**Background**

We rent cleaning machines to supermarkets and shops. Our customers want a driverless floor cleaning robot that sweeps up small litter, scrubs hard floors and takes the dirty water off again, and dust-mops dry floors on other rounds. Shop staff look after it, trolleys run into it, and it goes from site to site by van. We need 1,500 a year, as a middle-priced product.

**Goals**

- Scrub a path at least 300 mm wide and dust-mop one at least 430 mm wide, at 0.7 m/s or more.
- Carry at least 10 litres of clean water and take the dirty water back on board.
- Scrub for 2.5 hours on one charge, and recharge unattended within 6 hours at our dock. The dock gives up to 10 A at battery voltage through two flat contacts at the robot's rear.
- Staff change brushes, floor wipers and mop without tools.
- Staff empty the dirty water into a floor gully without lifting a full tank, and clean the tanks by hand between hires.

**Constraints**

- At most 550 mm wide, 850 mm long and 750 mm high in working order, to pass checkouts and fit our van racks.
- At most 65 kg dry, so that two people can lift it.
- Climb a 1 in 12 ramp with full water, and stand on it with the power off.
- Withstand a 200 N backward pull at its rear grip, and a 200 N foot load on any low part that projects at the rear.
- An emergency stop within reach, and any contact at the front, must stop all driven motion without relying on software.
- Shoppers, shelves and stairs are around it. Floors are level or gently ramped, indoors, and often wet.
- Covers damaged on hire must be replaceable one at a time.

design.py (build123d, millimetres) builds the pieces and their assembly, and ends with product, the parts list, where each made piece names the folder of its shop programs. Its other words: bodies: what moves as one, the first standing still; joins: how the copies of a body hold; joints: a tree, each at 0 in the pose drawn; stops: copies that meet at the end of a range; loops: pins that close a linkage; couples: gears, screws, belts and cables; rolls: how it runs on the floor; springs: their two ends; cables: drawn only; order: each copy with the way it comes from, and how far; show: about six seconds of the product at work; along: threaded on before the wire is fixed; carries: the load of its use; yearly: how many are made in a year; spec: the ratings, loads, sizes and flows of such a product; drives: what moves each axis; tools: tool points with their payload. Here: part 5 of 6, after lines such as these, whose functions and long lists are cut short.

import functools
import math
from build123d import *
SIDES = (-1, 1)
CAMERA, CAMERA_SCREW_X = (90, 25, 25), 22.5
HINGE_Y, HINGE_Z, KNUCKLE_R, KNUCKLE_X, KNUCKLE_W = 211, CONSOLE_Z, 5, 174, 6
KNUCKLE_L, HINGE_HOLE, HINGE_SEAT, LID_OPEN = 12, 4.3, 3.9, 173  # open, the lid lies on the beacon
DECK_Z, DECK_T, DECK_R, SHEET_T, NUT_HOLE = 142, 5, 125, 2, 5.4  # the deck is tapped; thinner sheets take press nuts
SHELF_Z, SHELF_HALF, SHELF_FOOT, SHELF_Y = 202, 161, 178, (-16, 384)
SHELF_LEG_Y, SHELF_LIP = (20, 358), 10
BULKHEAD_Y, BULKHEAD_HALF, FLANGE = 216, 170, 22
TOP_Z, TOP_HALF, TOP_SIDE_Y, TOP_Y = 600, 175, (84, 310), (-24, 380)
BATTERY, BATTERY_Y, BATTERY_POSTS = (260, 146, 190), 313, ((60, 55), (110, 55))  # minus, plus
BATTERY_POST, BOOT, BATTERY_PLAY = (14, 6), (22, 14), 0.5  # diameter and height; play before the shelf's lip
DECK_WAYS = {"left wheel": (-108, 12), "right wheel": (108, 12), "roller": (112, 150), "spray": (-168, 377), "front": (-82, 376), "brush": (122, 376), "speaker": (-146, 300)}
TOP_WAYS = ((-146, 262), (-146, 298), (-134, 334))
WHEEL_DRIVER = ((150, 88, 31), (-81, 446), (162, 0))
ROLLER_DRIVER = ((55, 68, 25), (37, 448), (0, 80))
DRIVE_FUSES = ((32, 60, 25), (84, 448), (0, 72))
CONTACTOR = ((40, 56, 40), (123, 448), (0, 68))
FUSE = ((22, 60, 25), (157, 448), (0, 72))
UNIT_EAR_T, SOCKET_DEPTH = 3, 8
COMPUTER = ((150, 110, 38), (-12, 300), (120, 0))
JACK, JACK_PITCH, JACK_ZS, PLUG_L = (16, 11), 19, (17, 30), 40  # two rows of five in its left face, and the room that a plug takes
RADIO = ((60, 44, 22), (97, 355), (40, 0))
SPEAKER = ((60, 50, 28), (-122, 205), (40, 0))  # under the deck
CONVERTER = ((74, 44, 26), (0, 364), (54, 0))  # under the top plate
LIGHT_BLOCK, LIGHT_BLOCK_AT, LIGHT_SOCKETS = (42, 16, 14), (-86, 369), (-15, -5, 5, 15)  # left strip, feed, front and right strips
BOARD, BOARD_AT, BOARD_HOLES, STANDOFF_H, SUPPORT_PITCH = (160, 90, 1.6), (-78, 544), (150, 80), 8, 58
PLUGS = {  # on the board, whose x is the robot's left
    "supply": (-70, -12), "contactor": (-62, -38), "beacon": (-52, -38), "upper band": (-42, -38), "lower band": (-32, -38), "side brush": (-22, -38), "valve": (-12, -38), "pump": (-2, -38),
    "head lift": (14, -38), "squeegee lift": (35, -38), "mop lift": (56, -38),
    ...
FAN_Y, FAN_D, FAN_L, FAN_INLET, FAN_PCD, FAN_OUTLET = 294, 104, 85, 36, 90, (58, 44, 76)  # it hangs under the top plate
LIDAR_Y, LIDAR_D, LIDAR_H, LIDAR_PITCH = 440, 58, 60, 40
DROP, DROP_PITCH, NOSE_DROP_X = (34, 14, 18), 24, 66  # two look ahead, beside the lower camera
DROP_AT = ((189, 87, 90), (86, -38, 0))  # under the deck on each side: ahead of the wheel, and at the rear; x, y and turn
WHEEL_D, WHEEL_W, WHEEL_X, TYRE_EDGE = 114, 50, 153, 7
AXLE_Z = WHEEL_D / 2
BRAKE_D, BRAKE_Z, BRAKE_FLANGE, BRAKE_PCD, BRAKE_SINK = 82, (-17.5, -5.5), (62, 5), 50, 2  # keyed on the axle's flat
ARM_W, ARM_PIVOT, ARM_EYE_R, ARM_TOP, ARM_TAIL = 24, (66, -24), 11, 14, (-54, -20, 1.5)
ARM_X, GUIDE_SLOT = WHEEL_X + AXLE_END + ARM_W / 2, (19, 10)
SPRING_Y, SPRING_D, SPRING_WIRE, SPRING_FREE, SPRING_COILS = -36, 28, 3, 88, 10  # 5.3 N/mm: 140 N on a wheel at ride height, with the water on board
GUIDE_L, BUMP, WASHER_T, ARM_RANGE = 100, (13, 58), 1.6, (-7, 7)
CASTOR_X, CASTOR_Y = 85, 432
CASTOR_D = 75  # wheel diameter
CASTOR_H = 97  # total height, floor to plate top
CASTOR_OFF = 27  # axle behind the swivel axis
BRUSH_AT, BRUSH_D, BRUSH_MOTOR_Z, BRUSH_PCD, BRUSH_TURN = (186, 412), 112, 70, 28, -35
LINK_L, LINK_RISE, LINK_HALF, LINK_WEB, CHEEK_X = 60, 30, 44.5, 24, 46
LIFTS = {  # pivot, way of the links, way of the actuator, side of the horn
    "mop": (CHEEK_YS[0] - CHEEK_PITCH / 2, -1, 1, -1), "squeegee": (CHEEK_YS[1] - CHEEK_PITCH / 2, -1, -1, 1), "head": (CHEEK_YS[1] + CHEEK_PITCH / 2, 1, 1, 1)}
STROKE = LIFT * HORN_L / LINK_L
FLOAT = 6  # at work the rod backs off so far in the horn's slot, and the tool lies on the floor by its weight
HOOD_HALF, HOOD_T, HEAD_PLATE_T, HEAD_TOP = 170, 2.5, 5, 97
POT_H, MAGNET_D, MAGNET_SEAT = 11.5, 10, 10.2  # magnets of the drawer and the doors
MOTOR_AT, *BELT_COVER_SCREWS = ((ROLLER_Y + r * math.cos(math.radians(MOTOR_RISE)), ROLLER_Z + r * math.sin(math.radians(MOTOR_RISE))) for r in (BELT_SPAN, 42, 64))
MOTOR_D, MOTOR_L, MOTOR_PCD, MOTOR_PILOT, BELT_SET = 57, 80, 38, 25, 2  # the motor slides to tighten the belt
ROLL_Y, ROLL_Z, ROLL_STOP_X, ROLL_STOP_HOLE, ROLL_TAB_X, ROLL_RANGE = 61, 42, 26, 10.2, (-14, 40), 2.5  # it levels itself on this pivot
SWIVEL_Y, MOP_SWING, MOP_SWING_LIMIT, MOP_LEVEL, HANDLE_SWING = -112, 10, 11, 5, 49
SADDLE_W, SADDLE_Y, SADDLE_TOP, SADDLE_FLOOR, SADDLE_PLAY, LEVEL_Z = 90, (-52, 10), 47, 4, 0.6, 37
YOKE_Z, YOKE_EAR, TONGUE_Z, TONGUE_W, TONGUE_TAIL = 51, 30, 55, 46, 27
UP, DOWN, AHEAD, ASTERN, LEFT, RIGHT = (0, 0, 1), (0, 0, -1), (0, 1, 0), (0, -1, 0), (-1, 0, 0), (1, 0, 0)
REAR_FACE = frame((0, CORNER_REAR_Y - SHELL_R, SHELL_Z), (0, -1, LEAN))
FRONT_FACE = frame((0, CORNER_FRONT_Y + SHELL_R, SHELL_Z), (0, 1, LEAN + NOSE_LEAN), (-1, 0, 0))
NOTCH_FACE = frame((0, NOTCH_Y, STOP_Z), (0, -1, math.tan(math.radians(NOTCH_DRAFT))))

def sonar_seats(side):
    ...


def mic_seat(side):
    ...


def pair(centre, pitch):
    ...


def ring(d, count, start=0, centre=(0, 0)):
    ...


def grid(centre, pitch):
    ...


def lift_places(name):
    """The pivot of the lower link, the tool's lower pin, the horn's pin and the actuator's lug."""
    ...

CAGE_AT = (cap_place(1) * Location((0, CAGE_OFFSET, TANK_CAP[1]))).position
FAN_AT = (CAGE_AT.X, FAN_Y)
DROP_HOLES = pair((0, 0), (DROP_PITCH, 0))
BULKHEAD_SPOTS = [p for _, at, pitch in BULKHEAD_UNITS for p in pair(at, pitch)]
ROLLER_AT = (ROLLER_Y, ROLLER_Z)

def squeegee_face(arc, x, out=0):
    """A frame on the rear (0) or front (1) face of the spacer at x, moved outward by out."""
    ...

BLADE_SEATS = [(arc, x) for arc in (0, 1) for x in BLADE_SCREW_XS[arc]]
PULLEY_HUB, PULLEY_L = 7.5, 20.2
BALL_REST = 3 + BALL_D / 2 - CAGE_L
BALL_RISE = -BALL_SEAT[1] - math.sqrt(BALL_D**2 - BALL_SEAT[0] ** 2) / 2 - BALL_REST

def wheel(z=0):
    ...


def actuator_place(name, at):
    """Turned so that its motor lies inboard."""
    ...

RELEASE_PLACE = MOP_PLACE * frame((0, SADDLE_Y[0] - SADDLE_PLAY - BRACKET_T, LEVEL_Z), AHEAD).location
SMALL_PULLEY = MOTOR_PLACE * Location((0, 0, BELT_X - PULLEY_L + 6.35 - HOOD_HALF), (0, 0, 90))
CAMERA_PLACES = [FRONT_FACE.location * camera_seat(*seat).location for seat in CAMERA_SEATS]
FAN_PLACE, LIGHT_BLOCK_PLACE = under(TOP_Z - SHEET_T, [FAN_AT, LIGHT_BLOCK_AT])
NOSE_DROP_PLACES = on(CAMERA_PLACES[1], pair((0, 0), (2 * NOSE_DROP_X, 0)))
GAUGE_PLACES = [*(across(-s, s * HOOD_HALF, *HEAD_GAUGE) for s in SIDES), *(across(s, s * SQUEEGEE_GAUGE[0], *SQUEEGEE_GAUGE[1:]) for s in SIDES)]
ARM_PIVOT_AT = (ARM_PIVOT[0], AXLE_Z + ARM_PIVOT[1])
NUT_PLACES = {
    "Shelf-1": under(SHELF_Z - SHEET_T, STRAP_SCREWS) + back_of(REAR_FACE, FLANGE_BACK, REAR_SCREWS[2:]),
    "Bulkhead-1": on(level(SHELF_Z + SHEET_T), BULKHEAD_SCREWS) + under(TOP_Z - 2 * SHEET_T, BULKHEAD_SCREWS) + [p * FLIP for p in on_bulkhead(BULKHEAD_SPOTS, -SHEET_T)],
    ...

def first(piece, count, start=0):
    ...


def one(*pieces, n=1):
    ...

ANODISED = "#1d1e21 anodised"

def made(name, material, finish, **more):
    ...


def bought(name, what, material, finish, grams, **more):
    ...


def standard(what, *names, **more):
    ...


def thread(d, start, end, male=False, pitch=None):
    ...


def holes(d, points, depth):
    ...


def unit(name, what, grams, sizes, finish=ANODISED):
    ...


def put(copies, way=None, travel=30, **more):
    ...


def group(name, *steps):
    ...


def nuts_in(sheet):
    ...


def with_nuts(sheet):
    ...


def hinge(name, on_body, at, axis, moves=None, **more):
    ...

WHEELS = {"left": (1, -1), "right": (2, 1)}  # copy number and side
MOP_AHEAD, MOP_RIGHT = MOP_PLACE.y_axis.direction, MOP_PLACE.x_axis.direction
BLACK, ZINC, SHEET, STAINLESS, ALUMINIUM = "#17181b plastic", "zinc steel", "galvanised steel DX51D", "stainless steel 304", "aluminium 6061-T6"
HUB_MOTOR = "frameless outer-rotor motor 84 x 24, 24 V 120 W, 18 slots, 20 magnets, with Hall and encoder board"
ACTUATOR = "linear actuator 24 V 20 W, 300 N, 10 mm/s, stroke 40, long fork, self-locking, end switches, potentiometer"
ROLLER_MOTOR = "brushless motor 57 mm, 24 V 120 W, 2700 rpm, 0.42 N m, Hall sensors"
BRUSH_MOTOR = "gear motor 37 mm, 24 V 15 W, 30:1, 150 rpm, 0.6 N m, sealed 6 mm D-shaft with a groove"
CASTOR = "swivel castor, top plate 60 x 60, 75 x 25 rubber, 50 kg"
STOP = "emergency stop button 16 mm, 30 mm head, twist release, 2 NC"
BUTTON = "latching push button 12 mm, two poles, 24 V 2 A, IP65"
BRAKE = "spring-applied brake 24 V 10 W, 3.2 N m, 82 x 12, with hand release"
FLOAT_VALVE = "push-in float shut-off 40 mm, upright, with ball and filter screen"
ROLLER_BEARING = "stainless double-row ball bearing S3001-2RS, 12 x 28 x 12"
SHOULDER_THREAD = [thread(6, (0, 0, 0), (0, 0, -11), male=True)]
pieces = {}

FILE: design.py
for entry in (
    *(made(name, "ABS", BLACK) for name in ("Left panel", "Right panel", "Rear panel", "Front panel", "Crown", "Lid", "Left sill", "Right sill", "Rear skirt", "Front skirt", "Left door", "Right door", "Hub cap", "Belt cover", "End cap", "Litter bin", "Mop holder", "Mop saddle", "Suction duct")),
    made("Deck", "mild steel S235", ZINC),
    *(made(name, SHEET, ZINC) for name in ("Shelf", "Bulkhead", "Rear post", "Top plate", "Battery strap")),
    *(made(name, "structural steel S355", "black paint") for name in ("Castor cradle", "Brush bracket", "Arm hanger", "Axle clamp", "Cheek", "Link", "Crank", "Squeegee crank", "Tool bracket", "Squeegee fork", "Actuator lug", "Mop carrier", "Mop yoke", "Left strut", "Right strut", "Door jamb")),
    *(made(name, ALUMINIUM, ANODISED) for name in ("Drum", "End plate", "Swing arm", "Left head plate", "Right head plate", "Bearing housing", "Squeegee spacer", "Mop plate")),
    *(made(name, STAINLESS, "stainless steel") for name in ("Spray bar", "Rear keeper", "Front keeper", "Squeegee carrier")),
    *(made(name, "stainless steel 303", "stainless steel") for name in ("Axle", "Drive stub", "Idle stub")),
    *(made(name, "rubber NR", "dark grey rubber") for name in ("Rear blade", "Front blade")),
    made("Hood", "aluminium 6063-T6", ANODISED),
    made("Tyre", "TPU", "#26272b rubber"),
    made("Clean tank", "HDPE", "white plastic"),
    made("Waste tank", "HDPE", "grey plastic"),
    made("Clean cap", "PP", "blue plastic"),
    made("Waste cap", "PP", "grey plastic"),
    *(made(name, "PVC", "grey plastic") for name in ("Standpipe", "Overflow pipe")),
    made("Charging contact", "copper", "copper"),
    made("Wheel spring", "spring steel", "blackened steel"),
    made("Mop pad", "felt", "#4a9be8 fabric"),
    made("Control board", "FR4", "green"),
    standard("ISO7380 M3x6", "Board screw"),
    standard("ISO7380 M3x8", "Clip screw", "Camera screw", "Nose sensor screw", "Brush motor screw", "Brake screw"),
    standard("ISO7380 M3x10", "Rim screw", "Drop sensor screw", "Housing screw"),
    standard("ISO7380 M3x10", "Bin screw", finish="stainless steel"),
    standard("ISO7380 M4x6", "Duct screw", "Jamb screw", finish="stainless steel"),
    standard("ISO7380 M4x8", "Foot screw", "Top screw", "Skirt screw", "Strap screw", "Saddle screw", "Ear screw", "Crown screw", "Sill screw", "Pump screw", "Bulkhead screw", "Unit screw", "Lidar screw", "Lug screw", "Strut screw", "Fan screw"),
    standard("ISO7380 M4x10", "Motor screw", "Blade screw", "Speaker screw", "Holder screw", finish="stainless steel"),
    standard("ISO7380 M4x14", "Rear screw", "Front screw", finish="stainless steel"),
    standard("ISO7380 M4x35", "End cap screw", finish="stainless steel"),
    standard("ISO7380 M4x40", "Belt cover screw", finish="stainless steel"),
    standard("ISO7380 M5x8", "Shelf screw", "Cradle screw", "Brush bracket screw", "Cheek screw"),
    standard("ISO7380 M5x10", "Hanger screw"),
    standard("ISO7380 M5x16", "Clamp screw", "Port screw", finish="stainless steel"),
    standard("ISO7380 M6x14", "Castor screw"),
    standard("ISO4026 M5x10", "Roller pulley screw"),
    standard("ISO4026 M3x4", "Motor pulley screw"),
    standard("ISO4026 M5x25", "Port stud", finish="stainless steel"),
    standard("DIN466 M5", "Thumb nut", finish="stainless steel"),
    bought("Thumb screw", "knurled thumb screw M5 x 12, stainless", STAINLESS, "stainless steel", 18, threads=[thread(5, (0, 0, 0), (0, 0, -12), male=True)]),
    bought("Holder washer", "large washer DIN 9021 M4, stainless", STAINLESS, "stainless steel", 0.8),
    standard("ISO4032 M3", "Contact nut", "Clip nut", "Bin nut"),
    standard("ISO4032 M4", "Hood nut"),
    standard("ISO4035 M6", "Swivel nut", "Guide nut", "Roll nut", "Gauge nut"),
    standard("ISO7040 M6", "Castor nut"),
    standard("ISO7089 M8", "Guide washer"),
    standard("CLINCH M4", "Press nut"),
    standard("NYLON M8", "Swivel washer", "Roll washer"),
    standard("DIN6799 6", "Link clip", "Arm clip"),
    standard("DIN6799 4", "Actuator clip"),
    bought("Hinge pin", "grooved pin 4 x 16, grooved on a third of its length, stainless", STAINLESS, "stainless steel", 1.6),
    standard("ISO2338 4x26", "Drive pin"),
    standard("MAGNET 10x3", "Door magnet"),
    bought("Striker", "counterplate 10 x 5 for a magnet, zinc-plated steel", ZINC, ZINC, 3),
    bought("Drawer magnet", "pot magnet 13 x 11.5 with M4 bush, ferrite, 10 N", "steel", "nickel", 6, threads=[thread(4, (0, 0, POT_H), (0, 0, 4))]),
    standard("STUD M3x12", "Contact stud"),
    standard("STUD M4x10", "Hood stud"),
    standard("STANDOFF M3x10", "Standoff"),
    standard("BEARING 6001", "Drum bearing inner", "Drum bearing outer"),
    *(bought(f"Roller bearing {part}", ROLLER_BEARING, "stainless steel 420", "stainless steel", grams) for part, grams in (("inner", 10), ("outer", 21))),
    standard("BEARING 6002", "Plate bearing inner", "Plate bearing outer"),
    bought("Wheel seal", "rotary shaft seal 15 x 25 x 5, NBR", "rubber NBR", "black rubber", 3),
    bought("Roller seal", "rotary shaft seal 15 x 30 x 5, NBR", "rubber NBR", "black rubber", 4),
    *(bought(name, f"flanged plain bush 8 x 10 x {n}, flange 15, plastic", "filled pa6 with solid lubricant", "dark grey plastic", grams) for name, n, grams in (("Link bush", 4, 0.3), ("Swivel bush", 6, 0.4), ("Roll bush", 4, 0.3), ("Arm bush", 10, 0.55))),
    bought("Deck grommet", "push-in cable grommet 20 x 15, 5 mm panel", "rubber", "black rubber", 2),
    bought("Top grommet", "push-in cable grommet 28 x 23, 2 mm panel", "rubber", "black rubber", 2.5),
    bought("Shelf grommet", "oblong cable grommet 20 x 50, 2 mm panel", "rubber", "black rubber", 1.5),
    bought("Overflow grommet", "push-in grommet 24 x 19, 5 mm panel", "rubber", "black rubber", 2.5),
    bought("Exhaust grommet", "push-in grommet 33 x 28, 5 mm panel", "rubber", "black rubber", 3.5),
    *(bought(name, f"grooved clevis pin {size}, stainless", STAINLESS, "stainless steel", grams) for name, size, grams in (("Link pin", "8 x 102", 41), ("Mop pin", "8 x 106", 43), ("Arm pin", "8 x 38", 16), ("Actuator pin", "6 x 13", 4))),
    bought("Spring guide", "shoulder screw 8 x 100, M6, stainless", STAINLESS, "stainless steel", 47, threads=SHOULDER_THREAD),
    bought("Swivel screw", "shoulder screw 8 x 8, M6, stainless", STAINLESS, "stainless steel", 11, threads=SHOULDER_THREAD),
    *(bought(name, "shoulder screw 8 x 6, M6, stainless", STAINLESS, "stainless steel", 10, threads=SHOULDER_THREAD) for name in ("Roll screw", "Gauge screw")),
    bought("Gauge wheel", "guide roller 20 x 5.6, bore 8, acetal", "acetal", "dark grey plastic", 2),
    bought("Board support", "self-adhesive nylon support post 10 x 8", "PA6", "white plastic", 0.7),
    bought("Rebound washer", "rubber buffer washer 16 x 8 x 2", "rubber NBR", "black rubber", 0.3),
    bought("Bump stop", "hollow rubber spring 13 x 8 x 58", "rubber NR", "black rubber", 6),
    bought("Release pin", "detent pin 8 x 70 with sprung ball, pulls out at 25 N, plastic T handle, stainless", STAINLESS, "#202124 plastic", 48),
    bought("Stator", HUB_MOTOR, "steel", "steel", 480),
    bought("Winding", HUB_MOTOR, "copper", "copper", 210),
    bought("Hall board", HUB_MOTOR, "FR4", "green plastic", 9),
    bought("Magnet ring", HUB_MOTOR, "steel", "nickel", 180),
    bought("Brake", BRAKE, "steel", "black paint", 380),
    bought("Brake hub", BRAKE, "steel", ZINC, 105),
    bought("Castor plate", CASTOR, ZINC, ZINC, 86),
    bought("Castor fork", CASTOR, ZINC, ZINC, 115),
    bought("Castor wheel", CASTOR, "rubber", "grey rubber", 90),
    bought("Actuator", ACTUATOR, "aluminium", "aluminium", 260),
    bought("Actuator rod", ACTUATOR, STAINLESS, "stainless steel", 50),
    bought("Roller", "cylindrical scrubbing brush 80 x 336, nylon bristles on a PP core", "PP", "#d8642a plastic", 520),
    bought("Roller motor", ROLLER_MOTOR, "steel", "black paint", 1000, threads=holes(4, ring(MOTOR_PCD, 4, 45), -8)),
    bought("Roller motor shaft", ROLLER_MOTOR, "steel", "steel", 28),
    bought("Roller pulley", "timing pulley HTD 3M, 54 teeth, 9 mm belt, bore 10", ALUMINIUM, "aluminium", 82, threads=[thread(5, (5, 0, PULLEY_HUB / 2), (16.5, 0, PULLEY_HUB / 2))]),
    bought("Motor pulley", "timing pulley HTD 3M, 18 teeth, 9 mm belt, bore 8", ALUMINIUM, "aluminium", 8, threads=[thread(3, (4, 0, PULLEY_HUB / 2), (7.5, 0, PULLEY_HUB / 2))]),
    bought("Belt", "timing belt HTD 3M, 9 wide, endless, 318 long, 106 teeth", "rubber", "black rubber", 7, flexible=True),
    bought("Brush motor", BRUSH_MOTOR, "steel", ZINC, 230, threads=holes(3, ring(BRUSH_PCD, 4, 45), -6)),
    bought("Brush motor shaft", BRUSH_MOTOR, "steel", "steel", 8),
    bought("Side brush", "side brush 112 mm, nylon tufts, hub with steel insert and spring ring for a grooved 6 mm D-shaft, pulls off at 25 N", "PA6", "black plastic", 60),
    bought("Battery", "LiFePO4 battery pack 25.6 V 40 Ah, with protection board, thermistor, switch input and guarded charge port", "ABS", "#27457a plastic", 9000),
    bought("Terminal boot", "insulating boot for a 14 mm battery post with its lug", "rubber EPDM", "black rubber", 4),
    bought("Wheel driver", "dual brushless servo driver 24 V, 2 x 7 A, 20 A peak, two brake outputs, CAN", "aluminium", ANODISED, 450),
    bought("Roller driver", "brushless motor driver 24 V 6 A", "aluminium", ANODISED, 130),
    bought("Contactor", "DC contactor 24 V coil, 100 A", "PA6", "grey plastic", 220),
    bought("Main fuse", "covered fuse block 58 V, with a 50 A main fuse and two 10 A branch fuses", "PA6", "red plastic", 50),
    bought("Drive fuses", "covered fuse block 58 V with negative bar, 30 A, 10 A and 20 A fuses", "PA6", "red plastic", 70),
    bought("Safety relay", "safety relay 24 V 2 W, two channels, for a stop button and an 8.2 kilohm safety edge", "PA6", "yellow plastic", 110),
    bought("Light block", "self-adhesive splitter for light strips, 24 V, one socket in and three out", "PA6", "white plastic", 9),
    unit("Computer", "navigation computer 12 V 25 W, fanless, with inertial unit, Ethernet, USB and CAN", 750, COMPUTER),
    unit("Radio", "4G and Wi-Fi router 12 V 3 W", 110, RADIO),
    unit("Speaker", "boxed loudspeaker 4 ohm 3 W", 70, SPEAKER, "black plastic"),
    unit("Converter", "DC-DC converter 24 V to 12 V 6 A", 160, CONVERTER, "aluminium"),
    bought("Suction fan", "brushless vacuum blower 24 V 300 W, 12 kPa, bypass type with exhaust spigot", "aluminium", "grey plastic", 1100, threads=holes(4, ring(FAN_PCD, 4, 45), 8)),
    bought("Pump", "diaphragm water pump 24 V 12 W, 1 l/min", "PP", "black plastic", 330),
    bought("Water valve", "water solenoid valve 24 V 5 W, closed at rest, for 8 mm tube", "PP", "white plastic", 90),
    bought("Float valve", FLOAT_VALVE, "PP", "white plastic", 45),
    bought("Float ball", FLOAT_VALVE, "PP", "white plastic", 4),
    bought("Float seal", "top-hat tank seal 40 x 48, EPDM", "rubber EPDM", "black rubber", 9),
    bought("Air hose", "stretch hose 25 mm bore with cuffs", "TPU", "#1c1d20 rubber", 22, flexible=True),
    bought("Fan elbow", "push-in rubber elbow 36 mm, with a spigot for 25 mm hose", "rubber EPDM", "black rubber", 32),
    bought("Cap seal", "push-on lip seal 100 x 106, EPDM", "rubber EPDM", "black rubber", 7),
    bought("Neck seal", "top-hat seal 128 x 134, EPDM", "rubber EPDM", "black rubber", 10),
    bought("Inlet socket", "push-in tank connector 32 mm, with a socket for 32 mm pipe", "PP", "grey plastic", 18),
    bought("Deflector", "solvent-weld elbow for 32 mm pipe", "PVC", "grey plastic", 35),
    bought("Ramp", "rubber lip profile 37 x 21, 3 thick, cut to length", "rubber NR", "dark grey rubber", 50),
    bought("Spray clip", "push-in clip for 8 mm tube", "PA6", "black plastic", 1, flexible=True),
    bought("Hose clamp", "worm-drive hose clamp 16 to 27 x 9, stainless", STAINLESS, "stainless steel", 12),
    bought("Battery pad", "self-adhesive foam pad 40 x 40 x 4.5", "foam", "black rubber", 2),
    bought("Upper cuff", "rubber cuff for 32 mm stretch hose, on 32 mm pipe", "rubber EPDM", "black rubber", 14),
    bought("Lower cuff", "rubber cuff for 32 mm stretch hose, on 28 mm pipe", "rubber EPDM", "black rubber", 12),
    bought("Pipe seal", "top-hat tank seal 32 x 40, EPDM", "rubber EPDM", "black rubber", 8),
    bought("Fitting seal", "top-hat tank seal 12 x 18, EPDM", "rubber EPDM", "black rubber", 2.5),
    bought("Drain elbow", "spin-weld tank elbow 25 mm, with a barbed spigot for 19 mm hose", "HDPE", "black plastic", 18),
    bought("Strainer", "push-in tank elbow 12 mm with strainer, for 8 mm tube", "PP", "white plastic", 9),
    bought("Spray elbow", "push-in elbow for 8 mm tube", "acetal", "black plastic", 6),
    bought("Spray plug", "push-in end cap for 8 mm tube", "acetal", "black plastic", 3),
    bought("Drain hose", "corrugated drain hose 19 mm bore with cuff and stopper", "TPU", "#1c1d20 rubber", 120, flexible=True),
    bought("Hose clip", "spring tool clip 26 mm", "spring steel", "blackened steel", 5, flexible=True),
    bought("Level sensor", "optical level switch 5 V, push-in, 12 mm", "PP", "white plastic", 10),
    bought("Lidar", "2D lidar 12 V 4 W, 270 degrees, 25 m, Ethernet", "aluminium", "black plastic", 250, threads=holes(4, pair((0, 0), (LIDAR_PITCH, 0)), 8)),
    bought("Depth camera", "stereo depth camera 5 V 3 W, USB, IP65", "aluminium", "dark grey", 75, threads=holes(3, pair((0, 0), (2 * CAMERA_SCREW_X, 0)), 6)),
    bought("Drop sensor", "infrared drop sensor 5 V, range 0.8 m, switching output, looped through", "ABS", "black plastic", 10, threads=holes(3, DROP_HOLES, 6)),
    bought("Sonar", "ultrasonic sensor 5 V, 40 kHz, snap-in, 16 mm", "PA6", "#b9bcc2 plastic", 8),
    bought("Microphone", "snap-in panel microphone 5 V, 7 mm", "ABS", "grey plastic", 1),
    bought("Safety edge", "pressure-sensitive safety edge 24 x 10, self-adhesive, 24 V", "rubber EPDM", "black rubber", 130),
    *(bought(f"{where} band", f"LED light strip 24 V {watts} W, silicone 12.5 x 3, self-adhesive", "silicone", "#4fa8ff plastic", 9 * watts) for where, watts in (("Left", 3), ("Right", 3), ("Front", 1), ("Upper", 7))),
    bought("Beacon", "LED status lamp 24 V 1 W, 34 mm dome, self-adhesive", "PC", "#9fdcff plastic", 12),
    bought("Screen", "touch screen 8 inch, 12 V 4 W, self-adhesive rim", "glass", "#0c0d10 plastic", 290),
    bought("Stop button", STOP, "PA6", "black plastic", 5, threads=[thread(16, (0, 0, -9.5), (0, 0, -0.5), True, 1)]),
    bought("Stop button head", STOP, "PA6", "red plastic", 6),
    bought("Stop button contacts", STOP, "PA6", "grey plastic", 5),
    bought("Stop button nut", STOP, "PA6", "grey plastic", 1.5, threads=[thread(16, (0, 0, -5.9), (0, 0, -2), False, 1)]),
    bought("Power button", BUTTON, STAINLESS, "stainless steel", 8, threads=[thread(12, (0, 0, -10), (0, 0, -0.5), True, 0.75)]),
    bought("Power button nut", BUTTON, STAINLESS, "stainless steel", 1, threads=[thread(12, (0, 0, 0), (0, 0, 2), False, 0.75)]),
):
    pieces.update(entry)

bodies = {
    "frame": ["Deck-1"],
    "lid": ["Lid-1"],
    "stop button": ["Stop button head-1"],
    "side brush": one("Side brush", "Brush motor shaft"),
    "roller": one("Drive stub", "Idle stub", "Drive pin", "Roller", "Roller pulley", "Roller pulley screw") + first("Roller bearing inner", 2),
    "roller motor": one("Roller motor shaft", "Motor pulley", "Motor pulley screw"),
    "mop": one("Mop carrier", "Swivel bush"),
    "mop swivel": [*one("Mop yoke", "Mop holder"), *(c for piece in ("Swivel washer", "Swivel screw", "Swivel nut", "Holder washer", "Holder screw") for c in first(piece, 2)), *(nut for nut, _ in nuts_in("Mop yoke-1"))],
    "release pin": ["Release pin-1"],
    "float": ["Float ball-1"],
    "mop level": one("Mop saddle", "Mop plate", "Mop pad") + first("Saddle screw", 4),
    "squeegee": one("Squeegee fork", "Roll bush"),
    "squeegee roll": [
        *one("Squeegee carrier", "Squeegee spacer", "Rear blade", "Front blade", "Rear keeper", "Front keeper", "Suction duct", "Lower cuff"), *first("Blade screw", len(BLADE_SEATS)), *first("Gauge screw", 2, 2),
        *(c for piece in ("Thumb screw", "Duct screw", "Roll washer", "Roll screw", "Roll nut", "Gauge nut") for c in first(piece, 2)),
    ],
    "head": [
        *one("Hood", "Left head plate", "Right head plate", "Roller motor", "Belt", "Belt cover", "End cap", "Litter bin", "Bin screw", "Bin nut", "Ramp", "Spray bar", "Spray elbow", "Spray plug", "Tool bracket"),
        *(c for piece, count in (("Hood stud", 4), ("Hood nut", 4), ("Port screw", 3), ("Port stud", 3), ("Housing screw", 8), ("Motor screw", 4)) for c in first(piece, count)),
        *(c for piece in ("Thumb nut", "Gauge screw", "Bearing housing", "Roller bearing outer", "Roller seal", "Belt cover screw", "End cap screw", "Drawer magnet", "Striker", "Spray clip") for c in first(piece, 2)),
    ],
    **{f"gauge wheel {n}": [f"Gauge wheel-{n}"] for n in (1, 2, 3, 4)},
}
joins = [
    *([f"Hinge pin-{n}", "Crown-1", "press"] for n in (1, 2)),
    *([magnet, f"{hand.title()} door-1", "glue"] for hand, (n, _) in WHEELS.items() for magnet in first("Door magnet", 4, 4 * n - 4)),
    *([magnet, f"Door jamb-{n}", "magnet"] for n in (1, 2, 3, 4) for magnet in first("Door magnet", 2, 2 * n - 2)),
    *([f"Contact stud-{n}", f"Charging contact-{(n + 1) // 2}", "press"] for n in (1, 2, 3, 4)),
    *([f"Sonar-{n}", panel, "snap"] for n, panel in zip((1, 2, 3, 4), one("Left panel", "Left panel", "Right panel", "Right panel"))),
    *([f"Microphone-{n}", "Crown-1", "snap"] for n in (1, 2)),
    *([f"{stud}-{n}", plate, "press"] for stud, plate in (("Standoff", "Bulkhead-1"), ("Hood stud", "Hood-1")) for n in (1, 2, 3, 4)),
    *([nut, sheet, "press"] for sheet in NUT_PLACES for nut, _ in nuts_in(sheet)),
    *([copy, "Bulkhead-1", "glue"] for copy in first("Board support", 2)),
    *([copy, "Crown-1", "glue"] for copy in one("Screen", "Beacon", "Upper band")),
    *([f"{where} band-1", f"{where} panel-1", "glue"] for where in ("Left", "Right", "Front")),
    *([copy, "Deck-1", "snap"] for copy in first("Deck grommet", len(DECK_WAYS)) + one("Overflow grommet", "Exhaust grommet")),
    *([copy, "Top plate-1", "snap"] for copy in first("Top grommet", len(TOP_WAYS))),
    ["Safety edge-1", "Front skirt-1", "glue"],
    ["Side brush-1", "Brush motor shaft-1", "snap"],
    ["Light block-1", "Top plate-1", "glue"],
    *([copy, "Waste tank-1", "press"] for copy in ("Pipe seal-1", "Fitting seal-2", "Cap seal-2", "Neck seal-2")),
    *([copy, "Clean tank-1", "press"] for copy in ("Fitting seal-1", "Fitting seal-3", "Cap seal-1", "Neck seal-1")),
    *([copy, "Crown-1", "press"] for copy in first("Neck seal", 2)),
    *([seal, cap, "press"] for seal, cap in zip(first("Cap seal", 2) + one("Float seal"), one("Clean cap", "Waste cap", "Waste cap"))),
    *([copy, seal, "press"] for copy, seal in zip(first("Level sensor", 2) + one("Strainer", "Inlet socket", "Float valve"), first("Fitting seal", 3) + one("Pipe seal", "Float seal"))),
    *([*one(a, b), "press"] for a, b in (
        ("Standpipe", "Inlet socket"), ("Upper cuff", "Inlet socket"), ("Lower cuff", "Suction duct"), ("Overflow pipe", "Overflow grommet"), ("Air hose", "Float valve"), ("Air hose", "Fan elbow"), ("Fan elbow", "Suction fan"))),
    ["Deflector-1", "Standpipe-1", "glue"], ["Drain elbow-1", "Waste tank-1", "weld"],
    *([copy, "Battery-1", "press"] for copy in first("Terminal boot", 2)),
    *([copy, "Battery strap-1", "glue"] for copy in first("Battery pad", 2)),
    *([copy, "Shelf-1", "snap"] for copy in first("Shelf grommet", 2)),
    *([tank, "Shelf-1", "rests"] for tank in one("Clean tank", "Waste tank")),
    ["Drain hose-1", "Drain elbow-1", "press"], ["Drain hose-1", "Hose clamp-1", "clamp"], ["Drain hose-1", "Hose clip-1", "clamp"],
    ["Drive pin-1", "Drive stub-1", "press"], ["Roller bearing inner-1", "Idle stub-1", "press"], ["Roller bearing inner-2", "Drive stub-1", "press"],
    *(join for clip in first("Spray clip", 2) for join in ([clip, "Hood-1", "snap"], ["Spray bar-1", clip, "clamp"])),
    ["Spray elbow-1", "Spray bar-1", "press"], ["Spray plug-1", "Spray bar-1", "press"],  # each grips by a toothed ring and seals by an O-ring
    ["Litter bin-1", "End cap-1", "glue"], ["Ramp-1", "Litter bin-1", "glue"],  # they are a drawer, which pulls out by hand once the left door is off
    *(join for n in (1, 2) for join in ([f"Striker-{n}", "Left head plate-1", "glue"], [f"Drawer magnet-{n}", f"Striker-{n}", "magnet"])),
    *([f"{piece}-{n}", f"Bearing housing-{n}", "press"] for piece in ("Roller bearing outer", "Roller seal") for n in (1, 2)),
    ["Suction duct-1", "Squeegee carrier-1", "glue"],  # bedded in sealant
    ["Swivel bush-1", "Mop carrier-1", "press"], ["Roll bush-1", "Squeegee fork-1", "press"],
    ["Mop pad-1", "Mop plate-1", "glue"],  # hook-and-loop tape, so that it peels off for washing
]
joints = [
    hinge("lid", "frame", (0, HINGE_Y, HINGE_Z), LEFT, range=[0, LID_OPEN], holds_by="hand"),
    {"name": "stop button", "type": "slide", "on": "frame", "moves": "stop button", "at": list(NOTCH_FACE.origin), "axis": list(-NOTCH_FACE.z_dir), "range": [0, 4]},
    hinge("side brush", "frame", (*BRUSH_AT, BRUSH_MOTOR_Z), UP),
    {"name": "float", "type": "slide", "on": "frame", "moves": "float", "at": list(CAGE_AT + Vector(0, 0, BALL_REST)), "axis": list(UP), "range": [0, BALL_RISE], "holds_by": "load"},
]
loops, springs, stops = [], [], [{"joint": "lid", "at": LID_OPEN, "between": one("Lid", "Beacon")}]
drives = [
    {"joint": "side brush", "by": one("Brush motor", "Brush motor shaft"), "rated": 0.6, "peak": 1.5, "speed": 900},
    {"joint": "roller", "by": one("Roller motor", "Roller motor shaft"), "rated": 1.2, "peak": 2.4, "speed": 5400},
]
wheel_steps, lift_steps = [], []

for hand, (n, side) in WHEELS.items():
    arm, spin, out, inward = f"{hand} arm", f"{hand} wheel", (side, 0, 0), (-side, 0, 0)
    stator, rim_screws, bushes, clamp_screws = one("Stator", "Winding", "Hall board", n=n), first("Rim screw", 6, 6 * n - 6), first("Arm bush", 2, 2 * n - 2), first("Clamp screw", 2, 2 * n - 2)
    brake_screws = first("Brake screw", 3, 3 * n - 3)
    bodies[arm] = one("Swing arm", "Axle", "Axle clamp", "Plate bearing inner", "Drum bearing inner", "Brake", n=n) + stator + bushes + clamp_screws
    bodies[spin] = one("Drum", "End plate", "Tyre", "Hub cap", "Magnet ring", "Plate bearing outer", "Drum bearing outer", "Wheel seal", "Brake hub", n=n) + rim_screws + brake_screws
    bodies[f"{hand} castor"], bodies[f"{hand} castor wheel"] = one("Castor fork", n=n), one("Castor wheel", n=n)
    # The inner rings stand still, and are a push fit on the axle
    joins += [[*one(a, b, n=n), how] for a, b, how in (
        ("Stator", "Axle", "press"), ("Plate bearing inner", "Axle", "press"), ("Drum bearing inner", "Axle", "press"), ("Plate bearing outer", "End plate", "press"), ("Wheel seal", "End plate", "press"),
        ("Drum bearing outer", "Drum", "press"), ("Hall board", "Winding", "glue"), ("Magnet ring", "Drum", "glue"), ("Tyre", "Drum", "glue"), ("Hub cap", "Drum", "glue"), ("Bump stop", "Spring guide", "press"),
        ("Rebound washer", "Spring guide", "press"))]
    joins += [[bush, f"Swing arm-{n}", "press"] for bush in bushes]
    joints += [
        hinge(arm, "frame", (side * ARM_X, *ARM_PIVOT_AT), LEFT, range=list(ARM_RANGE), holds_by="load"),
        hinge(spin, arm, (side * (WHEEL_X + WHEEL_W / 2), 0, AXLE_Z), LEFT),
        hinge(f"{hand} castor", "frame", (side * CASTOR_X, CASTOR_Y, CASTOR_H), UP),
        hinge(f"{hand} castor wheel", f"{hand} castor", (side * CASTOR_X, CASTOR_Y - CASTOR_OFF, CASTOR_D / 2), LEFT),
    ]
    stops += [{"joint": arm, "at": at, "between": one("Swing arm", piece, n=n)} for at, piece in zip(ARM_RANGE, ("Rebound washer", "Bump stop"))]
    springs.append({"copy": f"Wheel spring-{n}", "from": [arm, [side * ARM_X, SPRING_Y, AXLE_Z + ARM_TOP]], "to": ["frame", [side * ARM_X, SPRING_Y, DECK_Z]]})
    drives.append({"joint": spin, "by": one("Stator", "Magnet ring", n=n), "rated": 4.2, "peak": 12, "speed": 840, "brake": True})
    wheel_steps += [
        group(f"{hand} guide", put(f"Spring guide-{n}"), put(f"Guide washer-{n}", UP, 115), put(f"Rebound washer-{n}", UP, 115)),
        group(f"{hand} end plate", put(f"End plate-{n}"), put(one("Plate bearing inner", "Plate bearing outer", n=n), out, 12)),
        # The axle's tip stands on the anvil, and a sleeve presses the inner ring through the empty seal seat; the seal follows over a thimble that covers the flat
        group(f"{hand} stator", put(f"Axle-{n}"), put(stator, out, 45), put(f"@{hand} end plate", inward, 60), put(f"Wheel seal-{n}", inward, 50)),
        group(f"{hand} swing arm", put(f"Swing arm-{n}"), put(bushes[0], LEFT, 12), put(bushes[1], RIGHT, 12)),
        # A hollow anvil backs the inner ring through the drum's boss while the axle is pressed in; the hub cap closes that way last
        group(
            f"{hand} drive", put(f"Drum-{n}"), put(one("Drum bearing inner", "Drum bearing outer", n=n), inward, 55), put(f"Magnet ring-{n}", inward, 40), put(f"Tyre-{n}", out, 60),
            put(f"@{hand} stator", inward, 60), put(rim_screws, inward, 15),
            put(f"Brake hub-{n}", inward, 50), put(brake_screws, inward, 12), put(f"Brake-{n}", inward, 45), put(f"@{hand} swing arm", UP, 30), put(f"Axle clamp-{n}", DOWN, 10), put(clamp_screws, DOWN, 20),
            put(f"Hub cap-{n}", out, 15)),
        put(first("Arm hanger", 2, 2 * n - 2), DOWN), put(first("Hanger screw", 4, 4 * n - 4), DOWN, 12), put(f"Wheel spring-{n}", DOWN, 20), put(f"Bump stop-{n}", DOWN, 60), put(f"@{hand} drive", DOWN, 100),
        put(f"Arm pin-{n}", out, 40), put(f"Arm clip-{n}", DOWN, 12), put(f"@{hand} guide", DOWN, 115), put(f"Guide nut-{n}", UP, 10),
    ]

for k, ((name, (_, way, *_)), horned) in enumerate(zip(LIFTS.items(), ("Crank-1", "Squeegee crank-1", "Crank-2"))):
    n, (pivot, pin, horn, lug) = k + 1, lift_places(name)
    crank, follower, case, ram, upper = f"{name} crank", f"{name} link", f"{name} actuator", f"{name} lift", Vector(0, 0, LINK_RISE)
    pins = first("Link pin", 2) + first("Mop pin", 2) if name == "mop" else first("Link pin", 4, 4 * k - 2)
    clips, bushes = first("Link clip", 4, 4 * k), first("Link bush", 8, 8 * k)
    bodies[follower], bodies[crank] = [f"Link-{n}", *bushes[0:2], *bushes[4:6]], [horned, *bushes[2:4], *bushes[6:8]]
    bodies[ram], bodies[case] = [f"Actuator rod-{n}", *one("Actuator pin", "Actuator clip", n=2 * n - 1)], [f"Actuator-{n}", *one("Actuator pin", "Actuator clip", n=2 * n)]
    bodies[name] += pins[2:] + clips[2:]
    joins += [[bush, bodies[body][0], "press"] for body in (follower, crank) for bush in bodies[body][1:]]
    joints += [
        hinge(case, "frame", lug, RIGHT),
        {"name": ram, "type": "slide", "on": case, "moves": ram, "at": list(horn), "axis": [0, -way, 0], "range": [-FLOAT, STROKE]},
        hinge(crank, "frame", pivot + upper, (way, 0, 0)),
        hinge(follower, "frame", pivot, (way, 0, 0)),
        hinge(name, crank, pin + upper, (-way, 0, 0)),
    ]
    # The rod's pin lies at the end of the horn's slot and only lifts: below 0 the tool stays on the floor and the pin slides
    loops += [{"between": [ram, crank], "at": list(horn), "axis": list(RIGHT)}, {"between": [follower, name], "at": list(pin), "axis": list(RIGHT)}]
    rated, peak = (70, 70) if name == "mop" else (300, 450)  # the mop's holder closes on the skirt, so its bridge limits the current
    drives.append({"joint": ram, "by": one("Actuator", "Actuator rod", n=n), "rated": rated, "peak": peak, "speed": 10, "brake": True})  # no brake, but a self-locking screw
    for body, at in ((crank, 1), (follower, 0)):
        lift_steps += [
            group(body, put(bodies[body][0]), put(bodies[body][1::2], LEFT, 6), put(bodies[body][2::2], RIGHT, 6)),
            put(f"@{body}", DOWN, 100), put(pins[at], LEFT, 104), put(clips[at], (0, way, 0), 10),
        ]
    lift_steps += [
        put(f"@{name}", DOWN, 110), put(pins[2:], path=[[-108, 0, 0], [0, 0, 15], [-170, 0, 0]]), put(clips[2:], (0, -way, 0), 10),
        put(f"Actuator lug-{n}", UP), put(first("Lug screw", 2, 2 * k), UP, 12), put(one("Actuator", "Actuator rod", n=n), UP),
        put(first("Actuator pin", 2, 2 * k), LEFT, 15), put(first("Actuator clip", 2, 2 * k), UP, 10),
    ]

joints += [
    hinge("roller", "head", (0, *ROLLER_AT), RIGHT),
    hinge("roller motor", "head", (HOOD_HALF, *MOTOR_AT), RIGHT),
    *(hinge(f"gauge wheel {k + 1}", "head" if k < 2 else "squeegee roll", place.position, LEFT) for k, place in enumerate(GAUGE_PLACES)),
    hinge("squeegee roll", "squeegee", (0, ROLL_Y, ROLL_Z), AHEAD, range=[-ROLL_RANGE, ROLL_RANGE], holds_by="load", after={"squeegee lift": STROKE}),
    hinge("mop swivel", "mop", (0, SWIVEL_Y, TONGUE_Z), UP, range=[-MOP_SWING_LIMIT - MOP_SWING, MOP_SWING_LIMIT - MOP_SWING], holds_by="load"),
    hinge("mop level", "mop swivel", (0, SWIVEL_Y, LEVEL_Z), MOP_AHEAD, range=[-MOP_LEVEL, MOP_LEVEL], holds_by="load", after={"mop lift": STROKE}),
    hinge("release pin", "mop swivel", RELEASE_PLACE.position, MOP_AHEAD, range=[-HANDLE_SWING, HANDLE_SWING], holds_by="hand"),
]
stops += [{"joint": "mop swivel", "at": s * MOP_SWING_LIMIT - MOP_SWING, "between": ["Swivel screw-2", "Mop carrier-1"]} for s in SIDES]
stops += [{"joint": "release pin", "at": s * HANDLE_SWING, "between": one("Release pin", "Mop plate")} for s in SIDES]
stops += [{"joint": "squeegee roll", "at": s * ROLL_RANGE, "between": ["Roll screw-2", "Squeegee fork-1"]} for s in SIDES]
stops += [{"joint": "float", "at": at, "between": one("Float ball", "Float valve")} for at in (0, BALL_RISE)]


def head_end(n, side, stub, *steps):
    """A plate of the head with its bearing, stub and gauge wheel."""
    out, inward = (side, 0, 0), (-side, 0, 0)
    return [
        group(f"bearing {n}", put(f"Bearing housing-{n}"), put(one("Roller bearing inner", "Roller bearing outer", n=n), inward, 20), put(f"Roller seal-{n}", inward, 10), put(stub, inward, 45)),
        group(
            f"head end {n}", put(f"{'Left' if side < 0 else 'Right'} head plate-1"), put(f"@bearing {n}", out, 45), put(first("Housing screw", 4, 4 * n - 4), out, 12),
            put(f"Gauge wheel-{n}", inward), put(f"Gauge screw-{n}", inward), *steps),
    ]


REAR_OUT, FRONT_OUT, NOTCH_OUT = REAR_FACE.z_dir, FRONT_FACE.z_dir, NOTCH_FACE.z_dir
# Screws that go into metal without a lock nut are set with threadlocker; the wheels' end plates and cable bores with sealant.
order = [
    group("drive stub", put("Drive stub-1"), put("Drive pin-1", UP)),
    *head_end(1, -1, "Idle stub-1", put(first("Striker", 2), LEFT, 8)),
    *head_end(2, 1, "@drive stub", put(one("Roller motor", "Roller motor shaft"), LEFT, 40), put(first("Motor screw", 4), RIGHT, 12)),
    group(
        "drawer", put("End cap-1"), put(first("Drawer magnet", 2), RIGHT, 15), put(first("End cap screw", 2), LEFT, 45), put("Litter bin-1", RIGHT, 50), put("Bin screw-1", LEFT, 12), put("Bin nut-1", RIGHT, 10), put("Ramp-1", AHEAD)),
    group("spray bar", put("Spray bar-1"), put("Spray elbow-1", LEFT), put("Spray plug-1", RIGHT)),
    group(
        "head", put("Hood-1"), put(first("Hood stud", 4), DOWN, 12), put("Tool bracket-1", UP), put(first("Hood nut", 4), UP, 12), put(first("Port stud", 3), LEFT, 15), put("@head end 2", RIGHT, 90), put(first("Port screw", 3), RIGHT, 20),
        put(one("Roller pulley", "Motor pulley"), RIGHT, 25), put("Roller pulley screw-1", UP, 15), put("Motor pulley screw-1", SMALL_PULLEY.x_axis.direction, 8), put("Belt-1", in_place="wound"),  # goes on together with the pulleys, and is tightened by the motor
        put("Roller-1", LEFT, 380), put("@head end 1", LEFT, 45), put(first("Thumb nut", 2), LEFT, 15), put(first("Spray clip", 2), AHEAD, 10), put("@spray bar", AHEAD),
        put("Belt cover-1", RIGHT, 50), put(first("Belt cover screw", 2), RIGHT, 50), put("@drawer", LEFT, 400)),
    group(
        "blades", put("Squeegee spacer-1"), put("Rear blade-1", ASTERN), put("Rear keeper-1", ASTERN), put("Front blade-1", AHEAD), put("Front keeper-1", AHEAD),
        *(put(f"Blade screw-{k + 1}", squeegee_face(*seat).z_dir, 15) for k, seat in enumerate(BLADE_SEATS))),
    group("squeegee fork", put("Squeegee fork-1"), put("Roll bush-1", AHEAD, 6)),
    group(
        "squeegee", put("Squeegee carrier-1"), put("Suction duct-1", UP), put(first("Duct screw", 2), UP, 10), put("Lower cuff-1", UP),
        *(step for n, side in WHEELS.values() for step in (put(f"Gauge wheel-{n + 2}", (side, 0, 0), 10), put(f"Gauge screw-{n + 2}", (side, 0, 0), 20), put(f"Gauge nut-{n}", (-side, 0, 0), 10))),
        put(first("Roll nut", 2), UP, 15), put("@squeegee fork", UP), put(first("Roll washer", 2), ASTERN, 10), put(first("Roll screw", 2), ASTERN, 20), put("@blades", DOWN), put(first("Thumb screw", 2), UP, 15)),
    group("mop plate", put("Mop plate-1"), put("Mop saddle-1", UP), put(first("Saddle screw", 4), UP, 45), put("Mop pad-1", DOWN)),
    group("mop yoke", *with_nuts("Mop yoke-1")),
    group(
        "mop", put("Mop carrier-1"), put("Swivel bush-1", DOWN, 8), put("@mop yoke", DOWN, 35), put(first("Swivel washer", 2), UP), put(first("Swivel screw", 2), UP), put(first("Swivel nut", 2), DOWN, 12),
        put("Mop holder-1", UP, 60), *(put(f"Holder {piece}-{n}", MOP_RIGHT * side, 12) for n, side in WHEELS.values() for piece in ("washer", "screw")), put("@mop plate", DOWN), put("Release pin-1", -MOP_AHEAD, 85)),
    group(
        "castors", put("Castor cradle-1"), *(put(one("Castor plate", "Castor fork", "Castor wheel", n=n), DOWN) for n in (1, 2)), put(first("Castor screw", 8), DOWN, 16), put(first("Castor nut", 8), UP, 12), put("Lidar-1", UP), put(first("Lidar screw", 2), DOWN, 12)),
    group("side brush", put("Brush bracket-1"), put(one("Brush motor", "Brush motor shaft"), UP), put(first("Brush motor screw", 4), DOWN, 12)),
    group(
        "bulkhead", *with_nuts("Bulkhead-1"), put(first("Standoff", 4), ASTERN, 12), put(one("Wheel driver", "Roller driver", "Drive fuses", "Contactor", "Main fuse", "Safety relay"), AHEAD), put(first("Bulkhead screw", len(BULKHEAD_SPOTS)), AHEAD, 12),
        put(first("Board support", 2), AHEAD), put("Control board-1", AHEAD), put(first("Board screw", 4), AHEAD, 10)),
    group("rear post", *with_nuts("Rear post-1")),
    group("upper frame", *with_nuts("Shelf-1"), put(first("Shelf grommet", 2), UP, 10), put("@bulkhead", UP), put("@rear post", UP), put(first("Foot screw", 5), DOWN, 10)),
    group(
        "top plate", *with_nuts("Top plate-1"), put(first("Top grommet", len(TOP_WAYS)), UP, 10), put(one("Converter", "Light block"), DOWN), put(first("Unit screw", 2, 4), UP, 12), put(one("Computer", "Radio"), UP), put(first("Unit screw", 4), DOWN, 12),
        put("Suction fan-1", DOWN), put(first("Fan screw", 4), UP, 12), put("Fan elbow-1", UP, 15)),
    group("strap", put("Battery strap-1"), put(first("Battery pad", 2), DOWN)),
    group("clean tank", put("Clean tank-1"), put("Fitting seal-3", DOWN, 15), put("Strainer-1", DOWN, 15), put("Fitting seal-1", LEFT), put("Level sensor-1", LEFT)),
    group("standpipe", put("Standpipe-1"), put("Deflector-1", UP)),
    group(
        "waste tank", put("Waste tank-1"), put("Drain elbow-1", DOWN, 15), put("Pipe seal-1", DOWN, 15), put("Inlet socket-1", UP, 460), put("Upper cuff-1", DOWN), put("@standpipe", UP, 410),
        put("Fitting seal-2", RIGHT), put("Level sensor-2", RIGHT)),
    group("clean cap", put("Clean cap-1"), put("Cap seal-1", DOWN, 20)),
    group("waste cap", put("Waste cap-1"), put("Cap seal-2", DOWN, 20), put("Float seal-1", UP, 15), put(one("Float valve", "Float ball"), UP, 100)),
    *(group(
        f"{hand} panel", put(f"{hand.title()} panel-1"), *(put(f"Sonar-{2 * n - 1 + k}", seat.z_dir, 18) for k, seat in enumerate(sonar_seats(side))),
        put(f"{hand.title()} band-1", in_place="wound")) for hand, (n, side) in WHEELS.items()),  # a strip's plug goes through first; it is peeled and pressed on from there
    *(group(f"{hand} door", put(f"{hand.title()} door-1"), put(first("Door magnet", 4, 4 * n - 4), (-side, 0, 0), 6)) for hand, (n, side) in WHEELS.items()),
    *(group(f"contact {n}", put(f"Charging contact-{n}"), put(first("Contact stud", 2, 2 * n - 2), REAR_OUT, 15)) for n in (1, 2)),
    group(
        "rear panel", put("Rear panel-1"), put("@contact 1", REAR_OUT), put("@contact 2", REAR_OUT), put(first("Contact nut", 4), -REAR_OUT, 12), put("Hose clip-1", REAR_OUT, 40), put("Clip screw-1", REAR_OUT, 40), put("Clip nut-1", -REAR_OUT, 10)),
    group(
        "front panel", put("Front panel-1"), put(first("Depth camera", 2), FRONT_OUT, 50), *(put(first("Camera screw", 2, 2 * k), -place.z_axis.direction, 12) for k, place in enumerate(CAMERA_PLACES)),
        put(first("Drop sensor", 2, 4), CAMERA_PLACES[1].z_axis.direction, 60), put(first("Nose sensor screw", 4), -CAMERA_PLACES[1].z_axis.direction, 12), put("Front band-1", in_place="wound")),
    group(
        "crown", put("Crown-1"), put(one("Stop button", "Stop button head"), NOTCH_OUT), put("Stop button nut-1", -NOTCH_OUT, 10), put("Stop button contacts-1", -NOTCH_OUT, 10), put("Power button-1", NOTCH_OUT), put("Power button nut-1", -NOTCH_OUT, 20),
        *(put(f"Microphone-{n}", mic_seat(side).z_dir, 12) for n, side in WHEELS.values()), put(one("Screen", "Beacon"), UP), put("Upper band-1", in_place="wound")),
    put("Deck-1"), put(first("Deck grommet", len(DECK_WAYS)) + one("Overflow grommet", "Exhaust grommet"), UP, 10), put(first("Cheek", 4), DOWN), put(first("Cheek screw", 8), DOWN, 12),
    put("@castors", DOWN), put(first("Cradle screw", 4), DOWN, 12), put("@side brush", DOWN), put(first("Brush bracket screw", 2), DOWN, 12),
    put(first("Drop sensor", 4), DOWN), put(first("Drop sensor screw", 8), UP, 12), put(first("Door jamb", 4), DOWN), put(first("Jamb screw", 8), DOWN, 12),
    *lift_steps, *wheel_steps,
    put("Speaker-1", LEFT, 80), put(first("Speaker screw", 2), UP, 12),
    put("Side brush-1", DOWN),
    put(one("Pump", "Water valve"), UP), put(first("Pump screw", 4), UP, 12),
    put(one("Rear skirt", "Front skirt"), UP, 120), put(first("Skirt screw", 12), UP, 10), put("Safety edge-1", AHEAD),
    put(one("Left sill", "Right sill"), UP, 60), put(first("Sill screw", 8), UP, 12),
    put("@upper frame", UP, 60), put(first("Shelf screw", 6), UP, 12),
    put("Battery-1", path=[[0, 0, SHELF_LIP - 0.5], [0, 160, 0]]), put("@strap", path=[[0, 0, 9], [0, 140, 0]]), put(first("Strap screw", 4), UP, 10), put(first("Terminal boot", 2), UP, 10),
    put("Overflow pipe-1", UP, 80), put("@clean tank", UP, 450), put("@waste tank", UP, 450), put("@top plate", UP, 100), put(first("Top screw", 5), UP, 10),
    *(step for hand, (n, side) in WHEELS.items() for step in (put(f"{hand.title()} strut-1", UP, 30), put(first("Strut screw", 2, 2 * n - 2), UP, 12), put(f"Strut screw-{4 + n}", (side, 0, 0), 12))),
    put("Hose clamp-1", ASTERN), put("@rear panel", path=[[0, 0, 1], list(REAR_OUT * 70)]), put(first("Rear screw", 4), REAR_OUT, 15), put("Drain hose-1", in_place="threaded"),
    put("@front panel", path=[list(FRONT_FACE.y_dir * 5), list(FRONT_OUT * 60)]), put(first("Front screw", 2), FRONT_OUT, 15),
    *(step for hand, (n, side) in WHEELS.items() for step in (put(f"@{hand} panel", path=[[0, 0, 4], [side * 150, 0, 0]]), put(first("Ear screw", 2, 2 * n - 2), (side, 0, 0), 12))),
    put("@crown", UP, 130), put(first("Crown screw", 4), UP, 12), put(first("Neck seal", 2), UP, 20), put("@clean cap", UP, 40), put("@waste cap", UP, 110), put("Air hose-1", in_place="threaded"),
    put("Lid-1", UP), put("Hinge pin-1", LEFT, 20), put("Hinge pin-2", RIGHT, 20),
    put("@left door", LEFT), put("@right door", RIGHT),
]

# Electrics
# Battery, 25.6 V: 10 mm2 leads to the 50 A main fuse and the negative bar; 40 A with everything at its rating, 66 A for a second at the wheels' peak.
# Ahead of the contactor: 10 A fuses and 1.5 mm2 for the control board (6 A) and the converter (1.5 A). The contacts reach the battery's charge port, 10 A, which is dead until a dock feeds it.
# Drive rail, 25.6 V 32.5 A, behind the contactor: wheel driver (2 x 7 A; 30 A fuse, 4 mm2), roller driver (6 A; 10 A fuse, 1.5 mm2), suction fan (12.5 A; 20 A fuse, 2.5 mm2).
# 12 V 6 A, from the converter: computer, and through its ports lidar, screen, radio, cameras, microphones and speaker.
# 5 V 1 A and 3.3 V, made on the control board: its controller, sonars, level sensors, the lifts' potentiometers, and a chain of three drop sensors on each side.
# Wheel motors, 0.6 N m/A: phases of 1 mm2, Hall sensors and encoder in one cable each to the wheel driver, which is on the CAN bus with board and computer.
# Brakes: held open by the wheel driver's outputs. Without supply their springs close them: 2 x 3.2 N m holds 66 kg on a slope of 10 degrees.
# Roller motor: phases and Hall sensors to the roller driver. This and the fan take their speed from the board.
# Lifts: three 3.6 A bridges on the board. Pump, valve, side brush, light strips with beacon, and contactor coil: its low-side switches.
# Stop button and safety edge: the inputs of the safety relay. Its contacts feed the coils of the contactor and of the board's relay, which cuts lifts, pump, valve and side brush; others tell the controller.
# Power button: one pole switches the battery's output, the other tells the controller.
# The control board has one kind of JST plug for each pin-out. Supply: VH. Lights, sensors, safety relay, lifts: XH with 2, 3, 4, 5 ways.
# Side brush, valve and pump: XA with 2 ways; contactor: XA with 3, so that none of them mates with a rail that the stop leaves live. Speeds and contacts: PH with 2 ways; CAN: PH with 3.
# Power leads are single cores, red and black. Other cables of 3 or more hold all the cores of their unit, and end in a keyed plug that isn't drawn
def cable(d, finish, *corners):
    """Straight runs with round bends. A corner is a point of the frame, or (body, point)."""
    bodies_of, points = zip(*((c[0], Vector(c[1])) if isinstance(c[0], str) else ("frame", Vector(c)) for c in corners))
    ways = [(b - a).normalized() for a, b in zip(points, points[1:])]
    through = [(bodies_of[0], points[0], ways[0])]
    for body, at, before, after in zip(bodies_of[1:], points[1:], ways, ways[1:]):
        lead = BEND * d * math.tan(math.radians(before.get_angle(after)) / 2)
        through += [(body, at - before * lead, before), (body, at + after * lead, after)]
    through.append((bodies_of[-1], points[-1], ways[-1]))
    return {"d": d, "finish": finish, "through": [[body, [round(v, 1) for v in at], [round(v, 3) for v in way]] for body, at, way in through]}


def twin(*corners):
    """A red and a black lead side by side."""
    return [cable(1.5, finish, *(tuple(v + aside for v in corner) for corner in corners)) for finish, aside in ((RED, 0.6), (DARK, -0.6))]


def point(place, at):
    return tuple((place * Location(at)).position)


def lead(place, at, way, length):
    """From a point of a unit, straight out."""
    return point(place, at), point(place, Vector(at) + Vector(way) * length)


def plug(name, y):
    """From a plug of the control board forward to y."""
    x, z = BOARD_AT[0] - PLUGS[name][0], BOARD_AT[1] + PLUGS[name][1]
    return (x, BULKHEAD_Y + SHEET_T + STANDOFF_H + BOARD[2], z), (x, y, z)


def wall_socket(sizes, aside, y):
    """From a terminal of a unit on the bulkhead forward to y; aside is its x and z from the unit's middle."""
    (*_, h), (x, z), _ = sizes
    return [(x + aside[0], at, z + aside[1]) for at in (BULKHEAD_Y + SHEET_T + h - SOCKET_DEPTH, y)]


def top_socket(sizes, aside, z):
    """From the socket of a unit on or under the top plate, up or down to z."""
    (_, length, h), (x, y), _ = sizes
    return [(x + aside, y - length / 2 + 10, at) for at in (TOP_Z + h - SOCKET_DEPTH if z > TOP_Z else TOP_Z - SHEET_T - h + SOCKET_DEPTH, z)]


def jack(k, row, reach, aside=0):
    """From a jack of the computer to the left, past its plug."""
    (w, *_), (x, y), _ = COMPUTER
    return [(x - w / 2 + at, y + k * JACK_PITCH + aside, TOP_Z + JACK_ZS[row]) for at in (SOCKET_DEPTH, SOCKET_DEPTH - PLUG_L - reach)]


def light_socket(k, z):
    return lead(LIGHT_BLOCK_PLACE, (LIGHT_SOCKETS[k], 0, LIGHT_BLOCK[2] - 5), UP, TOP_Z - SHEET_T - LIGHT_BLOCK[2] + 5 - z)


def trunk(name, y, x, z):
    """From the board down a lane of the left way in the shelf, to z."""
    return *plug(name, y), (x, y, 470), (x, y, z)


def through_deck(way, aside, z0, z1):
    return [(DECK_WAYS[way][0] + aside[0], DECK_WAYS[way][1] + aside[1], z) for z in (z0, z1)]


def through_top(k, aside, z0, z1):
    return [(TOP_WAYS[k][0] + aside[0], TOP_WAYS[k][1] + aside[1], z) for z in (z0, z1)]


def to_actuator(name):
    end, out = lead(actuator_place(name, 3), (22.5, 80, 0), AHEAD, 14)
    return out, (f"{name} actuator", end)


def from_sonar(n, z, y):
    """Along the side of a tank, past the bulkhead."""
    side = -1 if n < 3 else 1
    return *lead(sonar_seats(side)[(n - 1) % 2].location, (0, 0, -14), DOWN, 10), (side * LANE_X, 26, z), (side * LANE_X, y, z)


def from_console(place, at, x, y, z):
    """From a button round the right of the well, and across between well and computer."""
    return *lead(place, at, DOWN, 14), (130, 33, z + 5), (x, 62, z), (x, y, z), (-110, y, z)


def wheel_cables(hand, aside, y):
    """To the motor, whose leads part inside the axle, and to the brake."""
    (n, side), arm = WHEELS[hand], f"{hand} arm"
    place, way = wheel()[n - 1], f"{hand} wheel"
    motor = cable(
        7, DARK, *wall_socket(WHEEL_DRIVER, (aside, -14), y), (side * 147, y - 10, 402), (side * 147, 247, 330), (side * 147, 247, 180), (side * 147, 52, 180), *through_deck(way, (-side * 3, -2), 180, 116),
        (side * 76, 0, 98), (arm, (side * 76, 0, AXLE_Z)), (arm, point(place, (0, 0, 4))))
    leads = [cable(2, finish, *((arm, point(place, at)) for at in ((-k * 1.1, beside, 4), (-k * 1.1, beside, 18.6), (k * 25, beside, 16.9)) )) for finish, (k, beside) in zip((RED, DARK, BLUE, GREY), grid((0, 0), (2, 2.2)))]
    brake = cable(
        4, GREY, *wall_socket(WHEEL_DRIVER, (aside, -26), y + 8), (side * 139, y - 2, 400), (side * 139, 245, 330), (side * 139, 245, 170), (side * 139, 56, 170), *through_deck(way, (side * 3.5, 2), 170, 126),
        (side * 141, 26, 122), (arm, point(place, (-BRAKE_D / 2 * math.cos(0.5), side * BRAKE_D / 2 * math.sin(0.5), sum(BRAKE_Z) / 2))))
    return [motor, *leads, brake]


def drop_chain(hand, y, x):
    """From the board to the sensor in the nose, and on to those ahead of and behind the wheel."""
    (n, side), way, z = WHEELS[hand], f"{hand} wheel", DECK_Z - 8
    nose, (side_x, side_y, _), (rear_x, rear_y, _) = NOSE_DROP_PLACES[2 - n], *DROP_AT
    return [
        cable(3, GREY, *plug(f"{hand} drop", y), (side * 40, 385, 450), *lead(nose, (side * 2, 0, 0), DOWN, 24)[::-1]),
        cable(
            3, GREY, *lead(nose, (-side * 2, 0, 0), DOWN, 20), (side * 140, 396, 340), (side * x, 286, 330), (side * x, 286, 190), (side * 154, 240, 190), (side * 154, 30, 190), *through_deck(way, (0, 5), 190, z),
            (side * 150, 30, z), (side * 160, side_y, z), (side * (side_x - DROP[1] / 2), side_y, z)),
        cable(3, GREY, (side * side_x, side_y - DROP[0] / 2, z), (side * side_x, 40, z), (side * 140, -12, z), (side * (rear_x + 10), -18, z), (side * (rear_x + 10), rear_y + DROP[1] / 2, z)),
    ]


BEND, LANE_X = 3.3, 183  # radius, in diameters; the way between tanks and shell
RED, DARK, GREY, BLUE = "red rubber", "black rubber", "grey rubber", "blue rubber"
BATTERY_TOP = SHELF_Z + BATTERY[2]
MINUS, PLUS = ((x, BATTERY_Y + y, BATTERY_TOP + BATTERY_POST[1]) for x, y in BATTERY_POSTS)
FAN_END, FAN_OUT = TOP_Z - SHEET_T - FAN_L, point(FAN_PLACE, (FAN_OUTLET[0], -FAN_OUTLET[1], FAN_OUTLET[2]))
POLES = ((RED, 1), (DARK, -1))
cables = [
    # power
    cable(6, RED, PLUS, (*PLUS[:2], 430), (128, 310, 428), *wall_socket(FUSE, (0, -20), 286)[::-1]),
    cable(6, RED, *wall_socket(FUSE, (0, 20), 280), *wall_socket(CONTACTOR, (10, -18), 280)[::-1]),
    cable(6, RED, *wall_socket(CONTACTOR, (-11, 18), 280), *wall_socket(DRIVE_FUSES, (8, -21), 280)[::-1]),
    cable(6, DARK, MINUS, (*MINUS[:2], 428), *wall_socket(DRIVE_FUSES, (-8, -21), 310)[::-1]),
    *(cable(4.5, finish, *wall_socket(DRIVE_FUSES, (8 * s, -10), 296 + 4 * s), *wall_socket(WHEEL_DRIVER, (58 - 5 * s, -10), 296 + 4 * s)[::-1]) for finish, s in POLES),
    *(cable(3, finish, *wall_socket(DRIVE_FUSES, (8 * s, -1), 266 + 3 * s), *wall_socket(ROLLER_DRIVER, (12 - 4 * s, -1), 266 + 3 * s)[::-1]) for finish, s in POLES),
    *(cable(3.7, finish, *wall_socket(DRIVE_FUSES, (8 * s, 22), FAN_Y), (FAN_AT[0] + 6 * s, FAN_Y, FAN_END - 14), (FAN_AT[0] + 6 * s, FAN_Y, FAN_END)) for finish, s in POLES),
    *(cable(3, finish, *source, (-8, 316, 484 + 2 * s), *((x + 2 * s, y, z) for x, y, z in plug("supply", 316)[::-1]))
      for (finish, s), source in zip(POLES, (wall_socket(FUSE, (-4, 6), 308), wall_socket(DRIVE_FUSES, (-8, 7), 316)))),
